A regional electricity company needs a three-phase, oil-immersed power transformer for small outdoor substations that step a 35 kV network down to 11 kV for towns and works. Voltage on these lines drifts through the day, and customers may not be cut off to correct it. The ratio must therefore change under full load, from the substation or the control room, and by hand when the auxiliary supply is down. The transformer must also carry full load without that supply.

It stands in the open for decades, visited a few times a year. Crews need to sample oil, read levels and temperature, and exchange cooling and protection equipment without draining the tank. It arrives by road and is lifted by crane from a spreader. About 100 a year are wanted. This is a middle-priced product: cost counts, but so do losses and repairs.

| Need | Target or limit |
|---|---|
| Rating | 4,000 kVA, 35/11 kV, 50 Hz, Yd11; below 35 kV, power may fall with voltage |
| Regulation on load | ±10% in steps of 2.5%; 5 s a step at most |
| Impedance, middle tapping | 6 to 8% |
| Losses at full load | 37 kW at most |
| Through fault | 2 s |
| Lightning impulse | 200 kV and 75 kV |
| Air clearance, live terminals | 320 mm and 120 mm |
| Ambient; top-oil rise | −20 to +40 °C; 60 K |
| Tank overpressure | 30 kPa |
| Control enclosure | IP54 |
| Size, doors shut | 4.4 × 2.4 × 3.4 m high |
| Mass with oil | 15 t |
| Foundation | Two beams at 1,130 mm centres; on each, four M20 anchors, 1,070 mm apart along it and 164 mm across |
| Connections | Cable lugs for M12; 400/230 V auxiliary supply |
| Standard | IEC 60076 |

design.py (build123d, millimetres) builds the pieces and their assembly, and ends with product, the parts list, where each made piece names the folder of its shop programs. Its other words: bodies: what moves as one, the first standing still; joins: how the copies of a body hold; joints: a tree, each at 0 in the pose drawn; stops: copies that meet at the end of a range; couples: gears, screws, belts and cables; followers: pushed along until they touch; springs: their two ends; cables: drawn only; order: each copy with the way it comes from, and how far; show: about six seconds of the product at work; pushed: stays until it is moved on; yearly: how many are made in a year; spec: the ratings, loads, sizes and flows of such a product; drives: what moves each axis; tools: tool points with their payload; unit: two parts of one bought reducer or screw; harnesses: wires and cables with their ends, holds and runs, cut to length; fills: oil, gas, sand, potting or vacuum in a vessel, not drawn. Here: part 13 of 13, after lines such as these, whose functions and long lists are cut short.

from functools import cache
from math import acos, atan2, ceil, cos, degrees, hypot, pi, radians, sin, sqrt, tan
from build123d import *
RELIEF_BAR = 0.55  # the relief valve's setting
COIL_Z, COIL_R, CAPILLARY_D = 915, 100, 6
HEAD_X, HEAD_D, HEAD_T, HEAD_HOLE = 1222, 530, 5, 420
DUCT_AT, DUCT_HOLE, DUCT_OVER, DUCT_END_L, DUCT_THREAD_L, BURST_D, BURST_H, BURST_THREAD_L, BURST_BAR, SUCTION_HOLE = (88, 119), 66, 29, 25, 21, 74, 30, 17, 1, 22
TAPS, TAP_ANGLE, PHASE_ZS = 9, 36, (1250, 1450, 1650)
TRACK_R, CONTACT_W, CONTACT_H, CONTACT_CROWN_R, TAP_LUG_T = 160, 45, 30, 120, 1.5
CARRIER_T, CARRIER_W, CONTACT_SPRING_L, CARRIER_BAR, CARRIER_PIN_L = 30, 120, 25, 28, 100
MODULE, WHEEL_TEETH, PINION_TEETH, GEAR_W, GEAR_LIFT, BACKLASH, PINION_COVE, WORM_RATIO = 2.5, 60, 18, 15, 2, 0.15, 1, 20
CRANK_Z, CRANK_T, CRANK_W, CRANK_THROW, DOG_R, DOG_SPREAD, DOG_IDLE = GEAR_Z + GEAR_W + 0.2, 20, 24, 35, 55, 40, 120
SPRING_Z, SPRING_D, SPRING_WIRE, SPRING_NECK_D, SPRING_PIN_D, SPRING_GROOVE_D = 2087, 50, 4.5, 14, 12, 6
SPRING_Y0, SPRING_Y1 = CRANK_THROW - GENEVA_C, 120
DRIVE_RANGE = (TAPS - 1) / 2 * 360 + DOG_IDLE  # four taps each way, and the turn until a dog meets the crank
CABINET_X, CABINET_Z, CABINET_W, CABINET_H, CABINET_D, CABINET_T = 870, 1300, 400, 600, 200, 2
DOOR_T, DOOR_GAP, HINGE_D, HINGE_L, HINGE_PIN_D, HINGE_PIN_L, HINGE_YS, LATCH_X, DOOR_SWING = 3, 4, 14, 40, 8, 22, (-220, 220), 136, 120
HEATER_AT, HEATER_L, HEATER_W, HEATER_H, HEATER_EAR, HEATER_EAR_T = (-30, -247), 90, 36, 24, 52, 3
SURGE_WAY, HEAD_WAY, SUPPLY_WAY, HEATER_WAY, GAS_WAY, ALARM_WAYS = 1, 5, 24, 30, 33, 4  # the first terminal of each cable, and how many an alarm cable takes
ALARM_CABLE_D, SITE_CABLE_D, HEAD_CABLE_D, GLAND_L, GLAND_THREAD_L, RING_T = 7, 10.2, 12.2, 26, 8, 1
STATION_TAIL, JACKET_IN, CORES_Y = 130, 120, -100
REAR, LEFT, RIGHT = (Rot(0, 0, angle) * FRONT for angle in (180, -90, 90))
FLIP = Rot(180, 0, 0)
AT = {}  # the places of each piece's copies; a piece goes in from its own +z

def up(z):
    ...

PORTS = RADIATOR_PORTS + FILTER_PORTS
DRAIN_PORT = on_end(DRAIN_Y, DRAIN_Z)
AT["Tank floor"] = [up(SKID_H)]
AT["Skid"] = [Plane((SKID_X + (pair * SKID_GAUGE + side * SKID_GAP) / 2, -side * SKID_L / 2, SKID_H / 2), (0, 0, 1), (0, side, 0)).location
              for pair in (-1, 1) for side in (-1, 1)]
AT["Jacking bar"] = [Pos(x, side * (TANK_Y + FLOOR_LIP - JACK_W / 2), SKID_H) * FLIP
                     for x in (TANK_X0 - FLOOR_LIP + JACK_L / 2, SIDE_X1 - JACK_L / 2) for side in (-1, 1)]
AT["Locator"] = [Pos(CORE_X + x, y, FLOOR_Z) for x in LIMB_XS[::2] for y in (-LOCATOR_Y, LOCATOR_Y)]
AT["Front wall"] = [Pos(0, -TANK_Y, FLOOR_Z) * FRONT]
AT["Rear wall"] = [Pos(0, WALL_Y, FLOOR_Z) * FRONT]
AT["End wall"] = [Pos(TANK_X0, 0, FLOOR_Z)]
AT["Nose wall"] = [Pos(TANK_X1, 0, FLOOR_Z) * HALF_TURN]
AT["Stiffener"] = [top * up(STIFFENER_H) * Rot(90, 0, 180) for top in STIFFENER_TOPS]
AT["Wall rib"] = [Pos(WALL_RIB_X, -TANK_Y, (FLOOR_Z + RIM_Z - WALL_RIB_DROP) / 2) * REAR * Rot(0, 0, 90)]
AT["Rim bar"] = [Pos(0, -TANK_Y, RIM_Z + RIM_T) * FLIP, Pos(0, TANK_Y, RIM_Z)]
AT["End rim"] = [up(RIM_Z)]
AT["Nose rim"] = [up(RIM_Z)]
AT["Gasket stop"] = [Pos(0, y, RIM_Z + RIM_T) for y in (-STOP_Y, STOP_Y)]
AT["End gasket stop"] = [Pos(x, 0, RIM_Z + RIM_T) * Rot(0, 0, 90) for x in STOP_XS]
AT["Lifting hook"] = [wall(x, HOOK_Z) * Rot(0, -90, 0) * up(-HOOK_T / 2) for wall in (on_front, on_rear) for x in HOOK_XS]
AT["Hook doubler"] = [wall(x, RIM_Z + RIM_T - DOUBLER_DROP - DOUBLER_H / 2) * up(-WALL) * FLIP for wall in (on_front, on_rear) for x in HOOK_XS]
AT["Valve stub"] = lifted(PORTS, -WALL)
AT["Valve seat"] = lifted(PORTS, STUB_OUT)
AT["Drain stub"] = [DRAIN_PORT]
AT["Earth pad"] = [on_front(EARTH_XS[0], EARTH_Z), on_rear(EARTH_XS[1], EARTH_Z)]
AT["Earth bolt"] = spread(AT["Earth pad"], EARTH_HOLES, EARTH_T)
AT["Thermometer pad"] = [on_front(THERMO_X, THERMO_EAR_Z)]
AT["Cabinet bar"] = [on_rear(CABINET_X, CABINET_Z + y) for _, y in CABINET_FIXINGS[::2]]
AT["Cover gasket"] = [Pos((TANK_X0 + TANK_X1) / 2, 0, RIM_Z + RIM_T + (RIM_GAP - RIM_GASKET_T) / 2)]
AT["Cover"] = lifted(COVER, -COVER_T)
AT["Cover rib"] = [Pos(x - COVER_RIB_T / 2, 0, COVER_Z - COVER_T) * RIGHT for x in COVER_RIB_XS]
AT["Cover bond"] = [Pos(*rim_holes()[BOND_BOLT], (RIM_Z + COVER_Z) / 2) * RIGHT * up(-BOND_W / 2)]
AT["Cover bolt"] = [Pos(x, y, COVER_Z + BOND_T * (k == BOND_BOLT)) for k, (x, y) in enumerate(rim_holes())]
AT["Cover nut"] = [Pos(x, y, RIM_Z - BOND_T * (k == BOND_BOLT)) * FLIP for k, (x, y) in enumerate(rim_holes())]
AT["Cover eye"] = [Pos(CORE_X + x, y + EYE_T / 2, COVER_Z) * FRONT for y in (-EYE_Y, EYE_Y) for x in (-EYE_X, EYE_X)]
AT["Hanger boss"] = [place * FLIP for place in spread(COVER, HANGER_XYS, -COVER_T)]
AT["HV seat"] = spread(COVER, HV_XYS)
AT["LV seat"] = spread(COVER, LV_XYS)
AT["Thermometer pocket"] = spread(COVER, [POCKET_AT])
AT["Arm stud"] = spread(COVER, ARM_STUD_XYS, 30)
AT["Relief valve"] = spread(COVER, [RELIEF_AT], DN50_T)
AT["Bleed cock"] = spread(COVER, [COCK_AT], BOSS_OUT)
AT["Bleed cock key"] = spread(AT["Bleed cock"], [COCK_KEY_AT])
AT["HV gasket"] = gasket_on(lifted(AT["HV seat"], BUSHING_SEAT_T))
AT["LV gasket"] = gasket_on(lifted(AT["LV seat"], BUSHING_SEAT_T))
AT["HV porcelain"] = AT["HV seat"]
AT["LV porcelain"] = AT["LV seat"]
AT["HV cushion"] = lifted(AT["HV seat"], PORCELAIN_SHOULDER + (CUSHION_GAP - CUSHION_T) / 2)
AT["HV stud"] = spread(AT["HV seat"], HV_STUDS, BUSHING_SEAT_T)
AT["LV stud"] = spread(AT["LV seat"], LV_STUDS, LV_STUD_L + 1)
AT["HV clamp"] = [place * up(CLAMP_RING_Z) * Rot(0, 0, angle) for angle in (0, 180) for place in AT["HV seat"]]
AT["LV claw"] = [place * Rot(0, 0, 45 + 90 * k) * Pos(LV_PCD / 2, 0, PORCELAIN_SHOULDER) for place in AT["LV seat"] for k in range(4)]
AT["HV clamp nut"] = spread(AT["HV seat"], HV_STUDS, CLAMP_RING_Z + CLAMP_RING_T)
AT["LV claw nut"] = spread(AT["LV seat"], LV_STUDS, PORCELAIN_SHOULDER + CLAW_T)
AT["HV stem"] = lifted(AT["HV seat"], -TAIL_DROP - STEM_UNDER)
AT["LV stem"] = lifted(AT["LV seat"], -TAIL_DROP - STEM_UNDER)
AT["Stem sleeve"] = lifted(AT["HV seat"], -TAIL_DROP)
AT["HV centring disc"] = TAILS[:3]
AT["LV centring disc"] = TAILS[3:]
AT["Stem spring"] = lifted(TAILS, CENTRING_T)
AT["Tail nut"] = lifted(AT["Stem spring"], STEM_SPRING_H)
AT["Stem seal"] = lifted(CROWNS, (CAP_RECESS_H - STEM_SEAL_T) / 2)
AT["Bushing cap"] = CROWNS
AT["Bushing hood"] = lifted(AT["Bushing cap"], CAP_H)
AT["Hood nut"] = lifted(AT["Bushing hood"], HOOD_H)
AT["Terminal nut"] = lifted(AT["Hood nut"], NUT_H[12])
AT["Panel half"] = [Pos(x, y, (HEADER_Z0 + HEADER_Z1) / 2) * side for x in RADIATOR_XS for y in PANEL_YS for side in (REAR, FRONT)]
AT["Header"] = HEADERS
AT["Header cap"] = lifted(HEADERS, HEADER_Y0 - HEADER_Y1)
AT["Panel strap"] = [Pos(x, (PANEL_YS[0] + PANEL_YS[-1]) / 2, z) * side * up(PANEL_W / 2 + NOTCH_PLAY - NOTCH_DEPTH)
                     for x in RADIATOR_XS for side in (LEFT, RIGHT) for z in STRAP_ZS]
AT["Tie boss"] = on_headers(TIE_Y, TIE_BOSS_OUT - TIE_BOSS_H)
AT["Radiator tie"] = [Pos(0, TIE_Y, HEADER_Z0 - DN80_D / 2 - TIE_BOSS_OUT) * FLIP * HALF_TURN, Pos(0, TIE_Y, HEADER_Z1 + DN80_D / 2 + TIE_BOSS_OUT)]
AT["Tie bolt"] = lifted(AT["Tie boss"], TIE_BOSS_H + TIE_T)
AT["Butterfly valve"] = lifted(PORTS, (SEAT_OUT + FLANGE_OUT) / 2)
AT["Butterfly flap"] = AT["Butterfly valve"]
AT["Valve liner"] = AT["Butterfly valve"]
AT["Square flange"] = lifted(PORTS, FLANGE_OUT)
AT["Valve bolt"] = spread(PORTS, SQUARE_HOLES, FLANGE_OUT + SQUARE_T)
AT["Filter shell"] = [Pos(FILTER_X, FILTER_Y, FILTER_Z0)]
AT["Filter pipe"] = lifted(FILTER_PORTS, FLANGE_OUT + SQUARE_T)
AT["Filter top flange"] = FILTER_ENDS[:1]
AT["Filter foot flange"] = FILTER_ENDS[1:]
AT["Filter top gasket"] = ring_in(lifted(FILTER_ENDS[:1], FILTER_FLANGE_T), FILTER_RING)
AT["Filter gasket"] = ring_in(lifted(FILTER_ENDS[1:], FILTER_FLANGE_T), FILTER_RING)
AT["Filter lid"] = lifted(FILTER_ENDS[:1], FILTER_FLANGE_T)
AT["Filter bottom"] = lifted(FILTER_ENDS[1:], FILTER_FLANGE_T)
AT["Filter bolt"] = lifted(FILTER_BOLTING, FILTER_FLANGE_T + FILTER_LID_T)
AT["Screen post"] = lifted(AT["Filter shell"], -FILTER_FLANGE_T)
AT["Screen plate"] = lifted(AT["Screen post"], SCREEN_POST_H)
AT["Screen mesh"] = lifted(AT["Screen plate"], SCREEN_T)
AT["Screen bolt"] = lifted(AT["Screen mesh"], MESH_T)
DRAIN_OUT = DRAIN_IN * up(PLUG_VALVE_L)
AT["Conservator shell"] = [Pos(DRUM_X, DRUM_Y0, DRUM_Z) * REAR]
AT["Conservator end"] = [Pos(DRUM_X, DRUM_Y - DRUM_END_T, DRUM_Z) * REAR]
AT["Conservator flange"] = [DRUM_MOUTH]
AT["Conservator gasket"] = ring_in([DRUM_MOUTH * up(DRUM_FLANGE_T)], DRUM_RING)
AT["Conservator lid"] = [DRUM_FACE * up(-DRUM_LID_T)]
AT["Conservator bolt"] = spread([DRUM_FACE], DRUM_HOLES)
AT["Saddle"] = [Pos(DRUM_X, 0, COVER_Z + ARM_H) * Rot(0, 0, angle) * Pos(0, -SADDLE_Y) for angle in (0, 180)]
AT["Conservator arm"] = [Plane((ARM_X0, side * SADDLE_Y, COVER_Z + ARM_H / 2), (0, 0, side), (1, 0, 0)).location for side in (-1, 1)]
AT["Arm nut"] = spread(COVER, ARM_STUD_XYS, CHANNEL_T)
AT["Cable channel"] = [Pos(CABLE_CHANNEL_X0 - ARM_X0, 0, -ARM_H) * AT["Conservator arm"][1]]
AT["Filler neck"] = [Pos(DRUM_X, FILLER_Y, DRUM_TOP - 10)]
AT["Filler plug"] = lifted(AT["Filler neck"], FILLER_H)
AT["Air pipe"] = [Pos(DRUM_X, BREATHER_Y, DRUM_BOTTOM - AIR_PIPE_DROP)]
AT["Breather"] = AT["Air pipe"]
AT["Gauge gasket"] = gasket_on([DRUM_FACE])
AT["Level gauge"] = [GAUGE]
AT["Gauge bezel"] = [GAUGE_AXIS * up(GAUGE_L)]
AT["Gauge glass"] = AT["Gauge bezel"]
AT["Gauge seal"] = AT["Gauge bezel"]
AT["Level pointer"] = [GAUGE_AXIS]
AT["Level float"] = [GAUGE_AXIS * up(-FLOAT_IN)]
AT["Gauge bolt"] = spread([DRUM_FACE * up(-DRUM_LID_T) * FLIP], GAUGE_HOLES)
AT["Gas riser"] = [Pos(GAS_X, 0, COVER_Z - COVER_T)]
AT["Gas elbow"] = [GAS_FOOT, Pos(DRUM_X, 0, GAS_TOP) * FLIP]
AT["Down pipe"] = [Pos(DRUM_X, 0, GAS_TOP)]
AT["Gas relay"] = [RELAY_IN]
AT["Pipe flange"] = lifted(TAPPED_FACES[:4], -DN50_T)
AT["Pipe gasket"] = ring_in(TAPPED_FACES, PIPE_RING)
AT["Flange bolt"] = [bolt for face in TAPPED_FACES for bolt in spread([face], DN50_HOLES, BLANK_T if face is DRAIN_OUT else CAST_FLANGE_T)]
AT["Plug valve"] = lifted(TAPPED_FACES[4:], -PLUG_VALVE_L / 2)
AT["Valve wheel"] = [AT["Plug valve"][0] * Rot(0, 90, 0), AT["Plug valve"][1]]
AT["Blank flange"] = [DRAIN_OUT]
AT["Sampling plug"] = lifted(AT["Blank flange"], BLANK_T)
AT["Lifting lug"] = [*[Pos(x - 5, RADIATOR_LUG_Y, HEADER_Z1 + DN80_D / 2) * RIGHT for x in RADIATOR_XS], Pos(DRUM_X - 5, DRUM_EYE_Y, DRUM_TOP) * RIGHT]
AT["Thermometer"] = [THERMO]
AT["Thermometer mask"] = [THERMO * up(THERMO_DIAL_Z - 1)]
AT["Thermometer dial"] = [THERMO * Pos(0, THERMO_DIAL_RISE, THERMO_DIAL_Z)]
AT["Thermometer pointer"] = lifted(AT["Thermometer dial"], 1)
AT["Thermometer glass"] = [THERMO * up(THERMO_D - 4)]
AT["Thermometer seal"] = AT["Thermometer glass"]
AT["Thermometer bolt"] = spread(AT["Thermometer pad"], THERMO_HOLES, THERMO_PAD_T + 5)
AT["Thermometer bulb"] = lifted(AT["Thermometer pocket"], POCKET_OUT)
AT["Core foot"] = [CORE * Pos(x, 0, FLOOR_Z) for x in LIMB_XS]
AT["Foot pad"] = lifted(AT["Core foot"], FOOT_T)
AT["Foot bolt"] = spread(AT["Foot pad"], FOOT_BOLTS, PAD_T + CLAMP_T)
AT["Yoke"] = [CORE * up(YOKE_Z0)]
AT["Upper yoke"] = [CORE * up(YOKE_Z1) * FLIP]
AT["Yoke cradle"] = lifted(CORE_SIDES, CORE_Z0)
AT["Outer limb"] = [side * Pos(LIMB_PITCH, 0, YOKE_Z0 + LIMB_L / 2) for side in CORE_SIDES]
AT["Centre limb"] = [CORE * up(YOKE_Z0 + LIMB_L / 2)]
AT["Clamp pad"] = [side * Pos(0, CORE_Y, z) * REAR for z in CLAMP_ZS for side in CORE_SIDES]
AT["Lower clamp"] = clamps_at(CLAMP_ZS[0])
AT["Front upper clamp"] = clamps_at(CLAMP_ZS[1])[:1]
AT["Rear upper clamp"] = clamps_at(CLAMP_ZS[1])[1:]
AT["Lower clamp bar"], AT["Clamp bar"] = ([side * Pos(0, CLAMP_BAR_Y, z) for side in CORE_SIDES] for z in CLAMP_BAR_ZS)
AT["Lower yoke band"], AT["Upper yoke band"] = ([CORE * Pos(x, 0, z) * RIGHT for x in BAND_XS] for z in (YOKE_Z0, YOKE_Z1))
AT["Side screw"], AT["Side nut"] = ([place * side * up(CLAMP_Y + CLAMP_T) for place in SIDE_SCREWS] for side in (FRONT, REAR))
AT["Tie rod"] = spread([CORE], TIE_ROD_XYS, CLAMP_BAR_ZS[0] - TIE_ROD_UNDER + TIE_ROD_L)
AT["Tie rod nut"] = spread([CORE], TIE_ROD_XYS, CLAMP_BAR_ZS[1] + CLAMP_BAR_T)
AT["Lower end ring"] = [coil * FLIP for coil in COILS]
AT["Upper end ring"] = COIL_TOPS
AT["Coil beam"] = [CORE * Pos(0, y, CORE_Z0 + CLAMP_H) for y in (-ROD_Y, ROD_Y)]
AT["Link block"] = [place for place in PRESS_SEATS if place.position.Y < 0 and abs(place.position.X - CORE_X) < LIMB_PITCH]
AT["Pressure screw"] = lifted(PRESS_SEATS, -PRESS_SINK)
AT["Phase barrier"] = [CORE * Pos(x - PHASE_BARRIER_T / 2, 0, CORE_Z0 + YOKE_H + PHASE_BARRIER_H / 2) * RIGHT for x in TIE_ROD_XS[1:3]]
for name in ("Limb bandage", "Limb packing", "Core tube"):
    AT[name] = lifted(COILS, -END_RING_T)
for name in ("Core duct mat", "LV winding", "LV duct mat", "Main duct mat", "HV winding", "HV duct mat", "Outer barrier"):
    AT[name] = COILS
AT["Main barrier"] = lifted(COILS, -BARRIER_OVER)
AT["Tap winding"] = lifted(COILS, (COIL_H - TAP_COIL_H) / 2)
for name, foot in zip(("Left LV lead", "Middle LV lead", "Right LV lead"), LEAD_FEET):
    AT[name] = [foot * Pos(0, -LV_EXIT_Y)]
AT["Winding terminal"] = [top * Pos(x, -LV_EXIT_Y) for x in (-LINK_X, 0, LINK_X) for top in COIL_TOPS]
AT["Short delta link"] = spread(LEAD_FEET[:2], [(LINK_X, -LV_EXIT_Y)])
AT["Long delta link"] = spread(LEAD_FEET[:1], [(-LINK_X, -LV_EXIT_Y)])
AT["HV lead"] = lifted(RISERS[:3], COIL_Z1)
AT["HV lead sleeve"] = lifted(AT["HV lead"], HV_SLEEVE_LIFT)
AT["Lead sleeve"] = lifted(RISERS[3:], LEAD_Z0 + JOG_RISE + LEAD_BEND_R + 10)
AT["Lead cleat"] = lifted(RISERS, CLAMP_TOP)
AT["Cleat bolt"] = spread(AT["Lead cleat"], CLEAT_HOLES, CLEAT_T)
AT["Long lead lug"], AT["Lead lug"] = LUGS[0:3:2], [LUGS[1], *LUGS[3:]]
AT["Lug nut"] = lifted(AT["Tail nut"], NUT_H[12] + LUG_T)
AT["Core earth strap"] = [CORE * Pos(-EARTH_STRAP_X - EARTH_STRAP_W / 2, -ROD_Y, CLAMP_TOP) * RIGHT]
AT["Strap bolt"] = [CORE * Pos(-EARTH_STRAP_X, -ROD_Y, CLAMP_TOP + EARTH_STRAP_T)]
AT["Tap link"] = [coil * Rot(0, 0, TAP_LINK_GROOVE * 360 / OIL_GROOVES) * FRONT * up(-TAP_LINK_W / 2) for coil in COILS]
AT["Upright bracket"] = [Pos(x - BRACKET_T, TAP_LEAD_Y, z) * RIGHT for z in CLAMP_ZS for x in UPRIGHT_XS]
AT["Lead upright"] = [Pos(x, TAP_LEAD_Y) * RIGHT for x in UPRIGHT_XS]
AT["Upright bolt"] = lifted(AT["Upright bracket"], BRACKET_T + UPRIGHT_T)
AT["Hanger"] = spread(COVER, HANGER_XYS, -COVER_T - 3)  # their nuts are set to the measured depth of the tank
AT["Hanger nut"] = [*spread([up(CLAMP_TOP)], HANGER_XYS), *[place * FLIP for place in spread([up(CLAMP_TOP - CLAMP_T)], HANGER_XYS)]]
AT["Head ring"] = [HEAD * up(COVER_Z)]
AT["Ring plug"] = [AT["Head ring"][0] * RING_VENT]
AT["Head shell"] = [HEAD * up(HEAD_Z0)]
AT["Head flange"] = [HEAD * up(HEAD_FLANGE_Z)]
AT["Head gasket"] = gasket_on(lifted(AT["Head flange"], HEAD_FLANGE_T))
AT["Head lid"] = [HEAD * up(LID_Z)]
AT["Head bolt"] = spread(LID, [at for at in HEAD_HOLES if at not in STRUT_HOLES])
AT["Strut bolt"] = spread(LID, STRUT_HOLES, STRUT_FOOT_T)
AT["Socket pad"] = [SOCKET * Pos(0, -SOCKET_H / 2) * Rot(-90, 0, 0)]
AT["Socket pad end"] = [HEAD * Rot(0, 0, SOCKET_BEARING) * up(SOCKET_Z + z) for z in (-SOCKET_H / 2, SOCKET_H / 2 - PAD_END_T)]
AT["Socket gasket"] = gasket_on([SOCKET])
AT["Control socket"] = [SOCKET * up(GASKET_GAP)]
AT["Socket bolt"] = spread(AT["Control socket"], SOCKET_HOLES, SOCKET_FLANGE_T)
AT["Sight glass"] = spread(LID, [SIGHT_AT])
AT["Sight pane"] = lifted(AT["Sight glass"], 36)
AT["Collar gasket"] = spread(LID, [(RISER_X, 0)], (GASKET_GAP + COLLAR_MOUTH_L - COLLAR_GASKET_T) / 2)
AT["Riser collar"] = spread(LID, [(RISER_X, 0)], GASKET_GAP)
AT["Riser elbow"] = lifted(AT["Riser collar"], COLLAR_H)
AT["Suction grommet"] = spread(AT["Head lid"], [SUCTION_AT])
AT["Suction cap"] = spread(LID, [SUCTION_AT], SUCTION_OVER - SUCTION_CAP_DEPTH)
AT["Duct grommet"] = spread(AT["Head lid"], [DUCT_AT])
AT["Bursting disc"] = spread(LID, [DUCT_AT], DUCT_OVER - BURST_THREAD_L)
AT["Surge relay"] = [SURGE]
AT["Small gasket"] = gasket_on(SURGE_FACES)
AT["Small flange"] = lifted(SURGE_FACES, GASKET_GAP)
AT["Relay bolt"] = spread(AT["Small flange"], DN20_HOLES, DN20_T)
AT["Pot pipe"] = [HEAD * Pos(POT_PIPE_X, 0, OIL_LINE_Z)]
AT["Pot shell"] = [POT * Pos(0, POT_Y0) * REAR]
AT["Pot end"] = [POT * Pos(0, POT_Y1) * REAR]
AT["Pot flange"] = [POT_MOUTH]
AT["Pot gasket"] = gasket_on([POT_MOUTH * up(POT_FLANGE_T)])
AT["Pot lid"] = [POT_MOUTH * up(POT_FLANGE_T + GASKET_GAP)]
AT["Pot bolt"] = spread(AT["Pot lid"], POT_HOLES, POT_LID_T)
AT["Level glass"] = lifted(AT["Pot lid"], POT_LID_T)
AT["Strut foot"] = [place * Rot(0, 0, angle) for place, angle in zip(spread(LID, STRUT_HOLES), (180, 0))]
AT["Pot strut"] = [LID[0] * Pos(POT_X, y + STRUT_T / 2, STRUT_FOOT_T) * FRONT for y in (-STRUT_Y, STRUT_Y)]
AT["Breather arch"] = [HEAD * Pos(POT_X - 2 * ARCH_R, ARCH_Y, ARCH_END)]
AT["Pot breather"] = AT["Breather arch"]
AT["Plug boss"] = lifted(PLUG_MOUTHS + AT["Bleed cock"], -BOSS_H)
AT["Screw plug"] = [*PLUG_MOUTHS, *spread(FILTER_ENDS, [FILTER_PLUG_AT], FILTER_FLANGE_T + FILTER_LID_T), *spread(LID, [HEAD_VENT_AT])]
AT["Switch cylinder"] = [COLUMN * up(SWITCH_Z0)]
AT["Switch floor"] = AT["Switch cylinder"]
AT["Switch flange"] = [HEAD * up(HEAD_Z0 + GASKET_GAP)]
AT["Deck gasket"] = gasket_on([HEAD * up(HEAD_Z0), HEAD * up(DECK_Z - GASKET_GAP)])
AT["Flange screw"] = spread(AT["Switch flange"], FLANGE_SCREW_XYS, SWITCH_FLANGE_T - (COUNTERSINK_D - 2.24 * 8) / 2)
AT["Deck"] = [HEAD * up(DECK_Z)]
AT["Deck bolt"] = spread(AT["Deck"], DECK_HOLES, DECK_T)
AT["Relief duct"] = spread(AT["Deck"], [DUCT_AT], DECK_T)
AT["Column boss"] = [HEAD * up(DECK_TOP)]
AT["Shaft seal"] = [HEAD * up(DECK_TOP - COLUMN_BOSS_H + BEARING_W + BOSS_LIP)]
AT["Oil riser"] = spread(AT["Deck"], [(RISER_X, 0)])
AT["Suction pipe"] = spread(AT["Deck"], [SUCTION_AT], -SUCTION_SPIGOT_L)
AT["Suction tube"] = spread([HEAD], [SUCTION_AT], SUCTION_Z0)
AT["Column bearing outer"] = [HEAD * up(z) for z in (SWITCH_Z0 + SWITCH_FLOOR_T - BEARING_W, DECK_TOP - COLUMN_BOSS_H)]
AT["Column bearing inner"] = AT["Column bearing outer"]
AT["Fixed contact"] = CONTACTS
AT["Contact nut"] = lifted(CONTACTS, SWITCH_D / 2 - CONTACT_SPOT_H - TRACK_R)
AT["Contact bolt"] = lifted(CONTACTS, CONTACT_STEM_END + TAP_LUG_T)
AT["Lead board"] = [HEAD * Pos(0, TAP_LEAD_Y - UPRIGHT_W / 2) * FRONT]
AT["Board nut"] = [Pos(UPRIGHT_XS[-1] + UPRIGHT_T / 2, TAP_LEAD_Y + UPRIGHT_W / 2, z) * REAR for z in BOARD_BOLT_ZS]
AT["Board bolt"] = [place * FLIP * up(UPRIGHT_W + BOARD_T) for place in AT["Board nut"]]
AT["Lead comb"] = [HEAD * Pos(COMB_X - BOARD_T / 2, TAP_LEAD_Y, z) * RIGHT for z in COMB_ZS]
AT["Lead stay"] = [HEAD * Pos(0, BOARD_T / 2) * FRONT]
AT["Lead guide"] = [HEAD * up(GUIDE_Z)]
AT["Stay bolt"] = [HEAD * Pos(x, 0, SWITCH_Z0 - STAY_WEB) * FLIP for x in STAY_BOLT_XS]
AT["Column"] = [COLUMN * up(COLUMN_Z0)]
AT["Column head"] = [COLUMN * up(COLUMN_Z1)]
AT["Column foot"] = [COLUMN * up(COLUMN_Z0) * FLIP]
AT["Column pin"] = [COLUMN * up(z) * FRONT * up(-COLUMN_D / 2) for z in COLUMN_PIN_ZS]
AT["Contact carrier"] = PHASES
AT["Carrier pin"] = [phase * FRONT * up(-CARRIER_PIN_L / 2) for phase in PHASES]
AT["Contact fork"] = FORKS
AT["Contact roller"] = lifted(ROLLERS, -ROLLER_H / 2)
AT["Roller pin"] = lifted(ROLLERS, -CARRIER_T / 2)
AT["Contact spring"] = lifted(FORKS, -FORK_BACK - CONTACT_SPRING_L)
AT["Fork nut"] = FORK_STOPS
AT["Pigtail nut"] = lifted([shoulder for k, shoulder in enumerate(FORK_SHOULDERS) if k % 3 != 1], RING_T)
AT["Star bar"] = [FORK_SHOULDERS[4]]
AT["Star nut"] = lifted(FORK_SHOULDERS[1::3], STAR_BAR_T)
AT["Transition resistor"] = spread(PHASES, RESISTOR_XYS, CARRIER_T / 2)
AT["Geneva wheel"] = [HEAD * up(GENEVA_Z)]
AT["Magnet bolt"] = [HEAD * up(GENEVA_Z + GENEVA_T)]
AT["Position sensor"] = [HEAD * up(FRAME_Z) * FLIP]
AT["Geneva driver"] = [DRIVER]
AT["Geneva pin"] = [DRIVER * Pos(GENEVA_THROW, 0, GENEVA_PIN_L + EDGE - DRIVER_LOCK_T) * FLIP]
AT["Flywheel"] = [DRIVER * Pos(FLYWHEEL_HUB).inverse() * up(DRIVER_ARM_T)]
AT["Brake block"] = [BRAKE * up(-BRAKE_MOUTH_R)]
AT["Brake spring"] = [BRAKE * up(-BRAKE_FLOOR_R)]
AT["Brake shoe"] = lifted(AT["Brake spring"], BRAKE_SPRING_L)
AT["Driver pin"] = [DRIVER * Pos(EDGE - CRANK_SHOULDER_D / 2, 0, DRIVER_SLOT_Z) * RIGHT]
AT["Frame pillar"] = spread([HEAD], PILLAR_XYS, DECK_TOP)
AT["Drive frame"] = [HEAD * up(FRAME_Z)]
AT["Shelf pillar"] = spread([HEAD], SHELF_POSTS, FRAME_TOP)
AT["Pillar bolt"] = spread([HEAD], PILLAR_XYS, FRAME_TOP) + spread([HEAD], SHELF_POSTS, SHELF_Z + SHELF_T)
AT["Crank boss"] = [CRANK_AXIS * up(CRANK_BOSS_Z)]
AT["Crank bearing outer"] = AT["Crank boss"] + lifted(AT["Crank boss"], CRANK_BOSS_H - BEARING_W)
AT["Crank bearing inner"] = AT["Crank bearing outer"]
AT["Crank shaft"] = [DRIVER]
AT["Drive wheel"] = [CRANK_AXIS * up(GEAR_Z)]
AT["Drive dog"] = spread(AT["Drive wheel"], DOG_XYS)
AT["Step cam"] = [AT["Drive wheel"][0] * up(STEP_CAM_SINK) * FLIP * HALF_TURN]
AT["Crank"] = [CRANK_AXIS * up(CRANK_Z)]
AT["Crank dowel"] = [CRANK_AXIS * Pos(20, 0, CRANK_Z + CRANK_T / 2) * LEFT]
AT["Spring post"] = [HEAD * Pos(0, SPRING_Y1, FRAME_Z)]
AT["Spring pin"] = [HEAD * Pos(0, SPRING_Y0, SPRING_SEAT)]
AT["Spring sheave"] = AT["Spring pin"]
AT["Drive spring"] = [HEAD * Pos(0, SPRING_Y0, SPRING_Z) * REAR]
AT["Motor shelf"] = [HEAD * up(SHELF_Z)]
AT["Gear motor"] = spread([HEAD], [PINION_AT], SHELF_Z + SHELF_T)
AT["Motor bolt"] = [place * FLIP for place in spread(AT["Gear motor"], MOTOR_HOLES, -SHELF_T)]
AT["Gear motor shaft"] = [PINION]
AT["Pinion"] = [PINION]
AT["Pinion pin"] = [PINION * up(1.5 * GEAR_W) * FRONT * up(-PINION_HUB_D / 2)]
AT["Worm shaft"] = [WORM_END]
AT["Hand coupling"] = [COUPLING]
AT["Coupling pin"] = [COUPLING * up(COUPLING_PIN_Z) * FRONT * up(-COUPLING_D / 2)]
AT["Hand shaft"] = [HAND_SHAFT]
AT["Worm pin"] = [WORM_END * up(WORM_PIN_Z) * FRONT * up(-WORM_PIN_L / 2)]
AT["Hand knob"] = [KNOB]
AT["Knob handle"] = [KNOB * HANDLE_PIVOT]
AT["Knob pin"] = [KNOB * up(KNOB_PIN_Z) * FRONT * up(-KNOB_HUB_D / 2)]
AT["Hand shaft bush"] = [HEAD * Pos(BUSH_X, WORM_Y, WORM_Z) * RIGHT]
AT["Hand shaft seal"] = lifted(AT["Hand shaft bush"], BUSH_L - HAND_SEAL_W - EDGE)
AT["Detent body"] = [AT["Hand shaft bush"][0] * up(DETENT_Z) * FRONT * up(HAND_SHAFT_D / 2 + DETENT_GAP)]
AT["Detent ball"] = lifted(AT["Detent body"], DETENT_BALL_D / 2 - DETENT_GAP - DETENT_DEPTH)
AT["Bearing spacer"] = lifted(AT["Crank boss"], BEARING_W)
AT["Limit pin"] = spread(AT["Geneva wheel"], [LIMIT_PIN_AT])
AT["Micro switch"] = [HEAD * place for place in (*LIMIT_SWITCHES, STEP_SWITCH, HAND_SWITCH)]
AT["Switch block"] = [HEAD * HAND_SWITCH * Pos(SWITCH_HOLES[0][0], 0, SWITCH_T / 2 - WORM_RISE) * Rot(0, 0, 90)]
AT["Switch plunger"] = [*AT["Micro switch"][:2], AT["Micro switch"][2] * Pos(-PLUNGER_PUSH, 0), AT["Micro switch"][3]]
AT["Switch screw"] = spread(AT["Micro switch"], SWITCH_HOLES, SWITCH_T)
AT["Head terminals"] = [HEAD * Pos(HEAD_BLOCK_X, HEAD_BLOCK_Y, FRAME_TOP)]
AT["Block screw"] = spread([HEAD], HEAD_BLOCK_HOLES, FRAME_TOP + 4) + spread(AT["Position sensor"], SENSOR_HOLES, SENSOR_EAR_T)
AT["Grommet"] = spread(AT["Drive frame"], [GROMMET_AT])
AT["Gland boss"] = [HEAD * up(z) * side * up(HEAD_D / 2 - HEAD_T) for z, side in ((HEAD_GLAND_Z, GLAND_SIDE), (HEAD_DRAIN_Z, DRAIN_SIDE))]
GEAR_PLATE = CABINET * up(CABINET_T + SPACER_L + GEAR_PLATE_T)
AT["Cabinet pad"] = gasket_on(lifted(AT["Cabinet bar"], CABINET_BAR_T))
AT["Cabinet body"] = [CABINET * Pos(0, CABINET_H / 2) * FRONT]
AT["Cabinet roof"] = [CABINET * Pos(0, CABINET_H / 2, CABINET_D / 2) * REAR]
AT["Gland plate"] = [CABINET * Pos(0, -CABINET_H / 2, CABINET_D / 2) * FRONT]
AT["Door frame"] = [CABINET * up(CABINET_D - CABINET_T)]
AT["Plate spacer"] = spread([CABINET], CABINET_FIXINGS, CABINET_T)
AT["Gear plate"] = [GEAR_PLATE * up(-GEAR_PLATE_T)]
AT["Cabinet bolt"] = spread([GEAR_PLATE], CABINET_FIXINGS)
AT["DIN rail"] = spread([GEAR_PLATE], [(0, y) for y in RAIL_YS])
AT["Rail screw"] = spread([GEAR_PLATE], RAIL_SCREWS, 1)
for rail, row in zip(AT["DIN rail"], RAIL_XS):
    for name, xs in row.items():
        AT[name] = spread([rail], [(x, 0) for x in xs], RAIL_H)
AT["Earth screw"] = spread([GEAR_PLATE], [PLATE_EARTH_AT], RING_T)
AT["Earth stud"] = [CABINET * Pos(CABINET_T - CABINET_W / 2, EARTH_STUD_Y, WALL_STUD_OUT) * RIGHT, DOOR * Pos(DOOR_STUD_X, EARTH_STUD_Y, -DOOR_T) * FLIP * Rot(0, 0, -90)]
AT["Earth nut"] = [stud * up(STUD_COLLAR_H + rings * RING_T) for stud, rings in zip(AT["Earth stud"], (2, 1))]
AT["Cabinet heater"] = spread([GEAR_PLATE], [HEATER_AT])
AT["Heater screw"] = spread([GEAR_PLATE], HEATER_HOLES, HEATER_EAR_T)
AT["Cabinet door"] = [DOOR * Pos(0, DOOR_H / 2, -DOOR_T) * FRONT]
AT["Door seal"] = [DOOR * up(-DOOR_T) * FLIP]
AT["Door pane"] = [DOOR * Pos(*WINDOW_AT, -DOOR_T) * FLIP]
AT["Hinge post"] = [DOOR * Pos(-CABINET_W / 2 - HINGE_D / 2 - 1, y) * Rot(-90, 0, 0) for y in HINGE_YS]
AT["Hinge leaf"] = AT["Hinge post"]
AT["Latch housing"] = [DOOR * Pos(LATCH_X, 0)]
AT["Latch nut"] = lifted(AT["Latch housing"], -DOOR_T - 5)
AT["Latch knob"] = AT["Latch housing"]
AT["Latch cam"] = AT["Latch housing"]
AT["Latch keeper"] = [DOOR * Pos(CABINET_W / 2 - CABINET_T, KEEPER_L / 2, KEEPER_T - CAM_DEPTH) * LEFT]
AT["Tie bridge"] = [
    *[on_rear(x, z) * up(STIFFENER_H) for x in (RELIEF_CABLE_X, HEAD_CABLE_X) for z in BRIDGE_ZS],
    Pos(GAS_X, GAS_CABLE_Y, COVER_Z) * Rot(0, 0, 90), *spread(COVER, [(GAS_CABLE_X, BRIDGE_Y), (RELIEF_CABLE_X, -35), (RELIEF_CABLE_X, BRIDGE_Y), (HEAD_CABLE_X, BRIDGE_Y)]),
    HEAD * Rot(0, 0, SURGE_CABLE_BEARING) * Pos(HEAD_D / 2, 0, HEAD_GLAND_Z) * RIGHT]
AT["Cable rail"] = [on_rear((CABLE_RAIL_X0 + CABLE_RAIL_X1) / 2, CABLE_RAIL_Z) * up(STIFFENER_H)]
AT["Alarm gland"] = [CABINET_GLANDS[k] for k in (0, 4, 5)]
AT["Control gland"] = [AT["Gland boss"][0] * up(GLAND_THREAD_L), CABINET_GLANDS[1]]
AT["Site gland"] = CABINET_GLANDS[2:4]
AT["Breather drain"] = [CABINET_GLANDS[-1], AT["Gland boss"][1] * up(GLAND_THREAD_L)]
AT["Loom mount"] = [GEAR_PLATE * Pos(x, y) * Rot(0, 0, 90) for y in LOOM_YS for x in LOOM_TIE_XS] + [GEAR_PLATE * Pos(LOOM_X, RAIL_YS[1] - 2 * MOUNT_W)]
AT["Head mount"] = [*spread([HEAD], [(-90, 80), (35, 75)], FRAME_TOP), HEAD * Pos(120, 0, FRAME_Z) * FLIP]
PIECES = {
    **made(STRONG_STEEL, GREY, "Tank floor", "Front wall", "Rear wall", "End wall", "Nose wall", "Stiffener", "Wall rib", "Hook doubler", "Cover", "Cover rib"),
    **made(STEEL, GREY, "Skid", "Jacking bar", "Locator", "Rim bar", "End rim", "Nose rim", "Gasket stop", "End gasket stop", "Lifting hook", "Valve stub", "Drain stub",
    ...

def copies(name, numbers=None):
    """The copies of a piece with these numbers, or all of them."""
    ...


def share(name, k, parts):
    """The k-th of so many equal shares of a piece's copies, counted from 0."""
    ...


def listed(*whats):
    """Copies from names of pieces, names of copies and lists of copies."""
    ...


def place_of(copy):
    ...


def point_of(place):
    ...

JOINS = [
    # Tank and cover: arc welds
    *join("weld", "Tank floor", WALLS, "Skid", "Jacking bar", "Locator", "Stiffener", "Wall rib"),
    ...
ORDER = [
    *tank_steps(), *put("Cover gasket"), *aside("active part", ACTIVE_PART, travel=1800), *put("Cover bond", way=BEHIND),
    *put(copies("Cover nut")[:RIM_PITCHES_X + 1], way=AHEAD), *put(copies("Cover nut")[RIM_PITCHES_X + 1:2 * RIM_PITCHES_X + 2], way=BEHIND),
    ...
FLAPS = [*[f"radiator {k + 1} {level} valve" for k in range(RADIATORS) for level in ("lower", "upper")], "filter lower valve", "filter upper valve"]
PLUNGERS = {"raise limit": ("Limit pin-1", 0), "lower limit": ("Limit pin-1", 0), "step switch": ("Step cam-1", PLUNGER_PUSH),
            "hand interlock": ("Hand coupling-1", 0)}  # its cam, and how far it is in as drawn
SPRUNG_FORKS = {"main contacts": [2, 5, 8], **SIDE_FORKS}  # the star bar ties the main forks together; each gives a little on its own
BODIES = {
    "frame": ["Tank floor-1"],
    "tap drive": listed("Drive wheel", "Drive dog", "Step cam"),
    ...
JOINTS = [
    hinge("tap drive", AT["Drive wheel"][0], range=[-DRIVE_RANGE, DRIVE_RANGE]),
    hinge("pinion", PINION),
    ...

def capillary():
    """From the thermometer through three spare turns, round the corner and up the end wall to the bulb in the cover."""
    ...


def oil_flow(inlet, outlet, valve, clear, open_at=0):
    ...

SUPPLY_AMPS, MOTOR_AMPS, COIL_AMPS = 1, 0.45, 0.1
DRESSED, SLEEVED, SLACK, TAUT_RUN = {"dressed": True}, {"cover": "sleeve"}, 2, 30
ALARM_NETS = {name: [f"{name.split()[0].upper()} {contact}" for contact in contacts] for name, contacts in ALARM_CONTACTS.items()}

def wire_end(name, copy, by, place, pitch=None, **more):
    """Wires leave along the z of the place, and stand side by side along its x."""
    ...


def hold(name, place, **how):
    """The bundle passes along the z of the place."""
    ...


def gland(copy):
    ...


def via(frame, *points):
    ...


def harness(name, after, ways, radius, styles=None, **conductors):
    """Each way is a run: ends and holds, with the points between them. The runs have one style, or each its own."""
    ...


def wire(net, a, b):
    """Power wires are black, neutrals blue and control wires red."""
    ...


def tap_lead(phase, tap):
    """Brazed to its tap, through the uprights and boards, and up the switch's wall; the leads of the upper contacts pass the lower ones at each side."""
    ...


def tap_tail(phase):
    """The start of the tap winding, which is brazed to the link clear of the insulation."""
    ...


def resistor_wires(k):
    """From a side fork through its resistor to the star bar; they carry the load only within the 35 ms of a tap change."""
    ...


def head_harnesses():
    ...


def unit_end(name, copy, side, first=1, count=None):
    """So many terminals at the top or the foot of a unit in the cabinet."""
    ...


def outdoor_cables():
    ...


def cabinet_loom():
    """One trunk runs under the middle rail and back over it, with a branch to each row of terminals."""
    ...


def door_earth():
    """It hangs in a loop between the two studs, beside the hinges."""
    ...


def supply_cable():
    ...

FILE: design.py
def protection_cable():
    """It takes the alarm and trip contacts to the station; its cores pass in front of the terminals, and enter them from above."""
    inlet, level = place_of("Site gland-1"), CABINET_Z + CORES_Y
    jacket, fork = hold("jacket", inlet * FLIP * up(JACKET_IN), by="strip"), hold("fork", Pos(*point_of(inlet)[:2], level - 30))
    ways = [[wire_end("station", None, "open", inlet * up(STATION_TAIL) * FLIP), gland("Site gland-1"), jacket], [jacket, fork]]
    for end in (unit_end("switch", "Terminal strip-1", 1, SURGE_WAY, ALARM_WAYS), unit_end("tank", "Terminal strip-1", 1, GAS_WAY, 2 * ALARM_WAYS - 1)):
        (fork_x, fork_y, _), (x, y, _) = fork[1]["at"], end[1]["at"]
        ways.append([fork, [fork_x, fork_y, level], [x, fork_y, level], [x, y, level], end])
    rows = {"Surge relay": ("switch", 1), "Gas relay": ("tank", 1), "Relief valve": ("tank", 1 + ALARM_WAYS)}
    pins = [(net, f"{end}.{k}", "black", [COIL_AMPS]) for name, (end, first) in rows.items() for k, net in enumerate(ALARM_NETS[name], first)]
    pins.append(("PE", f"switch.{ALARM_WAYS}", "green-yellow", []))
    cores = [[net, str(k), str(k), colour, *amps] for k, (net, _, colour, amps) in enumerate(pins, 1)]
    return harness("Protection cable", "Earth screw-1", ways, 14, [None, DRESSED, DRESSED, DRESSED],
                   cables=[{"kind": "10x1 grey cable", "d": SITE_CABLE_D, "from": "station", "to": "jacket", "cores": cores}],
                   wires=[[net, f"jacket.{k}", pin, f"1 mm2 {colour}", *amps] for k, (net, pin, colour, amps) in enumerate(pins, 1)])


def heater_lead():
    strip, height = unit_end("strip", "Terminal strip-1", -1, HEATER_WAY, 2), HEATER_H - 6
    x, y, z = (GEAR_PLATE.inverse() * Pos(*strip[1]["at"])).position
    way = [wire_end("heater", "Cabinet heater-1", "lead", AT["Cabinet heater"][0] * Pos(HEATER_L / 2, 0, height) * RIGHT, 4),
           *via(GEAR_PLATE, (x, HEATER_AT[1], height), (x, y - 25, z)), strip]
    return harness("Heater lead", "Earth screw-1", [way], 12, DRESSED, wires=[wire(net, f"heater.{k}", f"strip.{k}") for k, net in enumerate(("L CTL", "N CTL"), 1)])


HARNESSES = [*[tap_lead(phase, tap) for phase in range(3) for tap in range(TAPS)], *[one for k in range(6) for one in resistor_wires(k)],
             *map(tap_tail, range(3)), *head_harnesses(), *outdoor_cables(), cabinet_loom(), door_earth(), supply_cable(), protection_cable(), heater_lead()]

product = {
    "name": "Oil-immersed power transformer 4,000 kVA, 35 / 11 kV, with on-load tap changer",
    "yearly": 100,
    "pieces": PIECES,
    "bodies": BODIES,
    "joins": JOINS,
    "joints": JOINTS,
    "stops": [{"joint": "door", "at": DOOR_SWING, "between": ["Hinge leaf-1", "Hinge post-1"]}],
    "couples": [
        {"follows": "pinion", "drive": "tap drive", "ratio": -WHEEL_TEETH / PINION_TEETH, "between": ["Pinion-1", "Drive wheel-1"]},
        {"follows": "worm", "drive": "pinion", "ratio": WORM_RATIO, "between": ["Worm shaft-1", "Gear motor shaft-1"], "unit": True}],
    "followers": [
        {"joint": "crank", "between": ["Crank-1", *copies("Drive dog")], "pushed": True},
        {"joint": "geneva driver", "between": ["Geneva driver-1", "Driver pin-1"], "pushed": True},
        {"joint": "tap column", "between": ["Geneva wheel-1", "Geneva pin-1"], "pushed": True},
        {"joint": "brake shoe", "between": ["Brake shoe-1", "Flywheel-1"], "toward": 1},
        {"joint": "hand detent", "between": ["Detent ball-1", "Hand shaft-1"], "toward": -1},
        *[{"joint": name, "between": [f"Contact roller-{k}", *share("Fixed contact", (k - 1) // 3, 3)], "toward": 1} for name, (k, *_) in SPRUNG_FORKS.items()],
        *[{"joint": name, "between": [BODIES[name][0], cam], "toward": -1} for name, (cam, _) in PLUNGERS.items()]],
    "springs": [{"copy": "Drive spring-1", "from": ["crank", [HEAD_X, SPRING_Y0, SPRING_Z]], "to": ["frame", [HEAD_X, SPRING_Y1, SPRING_Z]]},
                {"copy": "Brake spring-1", "from": ["frame", point_of(AT["Brake spring"][0])], "to": ["brake shoe", point_of(AT["Brake shoe"][0])]},
                *[{"copy": copy, "from": ["tap column", point_of(place_of(copy))], "to": [name, point_of(place_of(copy) * up(CONTACT_SPRING_L))]}
                  for name, numbers in SPRUNG_FORKS.items() for copy in copies("Contact spring", numbers)]],
    # 90 W at 900 rpm is 0.95 N m; the worm (20:1, 60%) and the spur stage (60:18) make 38 N m, one tap in 4.4 s
    "drives": [{"joint": "tap drive", "by": ["Gear motor-1", "Gear motor shaft-1"], "rated": 38, "peak": 70, "speed": 81, "brake": False}],
    "tools": [{"on": "Contact roller-5", "at": [HEAD_X - TRACK_R, 0, PHASE_ZS[1]], "payload_kg": 0}],
    # Supplies: 35 kV, 66 A on the HV stems, through HV winding, tap link, tap winding, tap lead, contact and roller to the star bar; 11 kV, 210 A from the LV stems.
    # Station supply 400 / 230 V, 1 A, by its cable to the cabinet's terminals: main switch, motor breaker, raise or lower contactor, head cable, tap motor.
    # Control 230 V behind its breaker: stop button, hand interlock, selector, raise or lower button (or the control socket), step relay, limit switch,
    # the other contactor's break contact, coil; the step relay lets go after 1 s, and the step switch holds the contactor for one turn of the drive wheel.
    # It does so through the bistable direction relay, which each coil throws to its own side: a change that a supply dip has stopped runs on to its end by itself.
    # The same breaker feeds the cabinet's heater, 20 W, and the tap indicator, which reads the position sensor and repeats it to the control socket.
    # Contacts 230 V for the station's protection: gas relay, surge relay and relief valve by the cabinet's terminals and the protection cable, the thermometer on its own lead.
    "cables": [{"d": CAPILLARY_D, "finish": "#4a4044 steel", "through": capillary()}],
    "harnesses": HARNESSES,
    # The tank's oil also fills the radiators, the filter and the conservator; the switch's, its riser and small conservator
    "fills": [{"in": "Tank floor-1", "of": "mineral oil", "litres": 3900},
              {"in": "Switch cylinder-1", "of": "mineral oil", "litres": 70},
              {"in": "Filter shell-1", "of": "silica gel", "litres": 40}],
    "order": ORDER,
    "show": [
        {"move": {"tap drive": 720, "oil temperature": 110, "oil level": 40}, "seconds": 2},
        {"move": {"tap drive": DRIVE_RANGE, "latch": 90}, "seconds": 2},
        {"move": {"door": 110, "drain valve": 90, FLAPS[1]: 90}, "seconds": 1},
        {"move": {"tap drive": -DOG_IDLE, "oil temperature": 0, "oil level": -30}, "seconds": 2}],
    "spec": {
        "grams": 12_000_000,
        "volts": 35000, "amps": 66, "hz": 50, "ka": 0.94, "bil_kv": 200, "watts_lost": 33000, "cooling": "ONAN", "ip": "IP54", "hot": {"Cabinet heater-1": 65},
        "loads": [*[{"in": copy, "bar": RELIEF_BAR} for copy in listed("Cover", "Conservator shell")], {"in": "Switch cylinder-1", "bar": 1.1 * BURST_BAR}],
        "mates": [["Square flange-2", "radiator"], ["Valve seat-2", "radiator seat"], ["LV seat-1", "tank hole 24/250"], ["LV porcelain-1", "bushing 24/250"],
                  ["HV stem-1", "stud M12"], ["LV stem-1", "stud M12"], ["DIN rail-1", "DIN rail"], ["Contactor-1", "DIN foot"], ["Site gland-1", "gland M20"]],
        "flows": [oil_flow(AT["Gas riser"][0] * up(20), AT["Down pipe"][0] * up(100), "conservator valve", 32),
                  oil_flow(DRAIN_PORT * up(10), DRAIN_OUT * up(-5), "drain valve", 32, open_at=90),
                  oil_flow(PORTS[1] * up(10), PORTS[0] * up(10), FLAPS[1], 5)]},
}
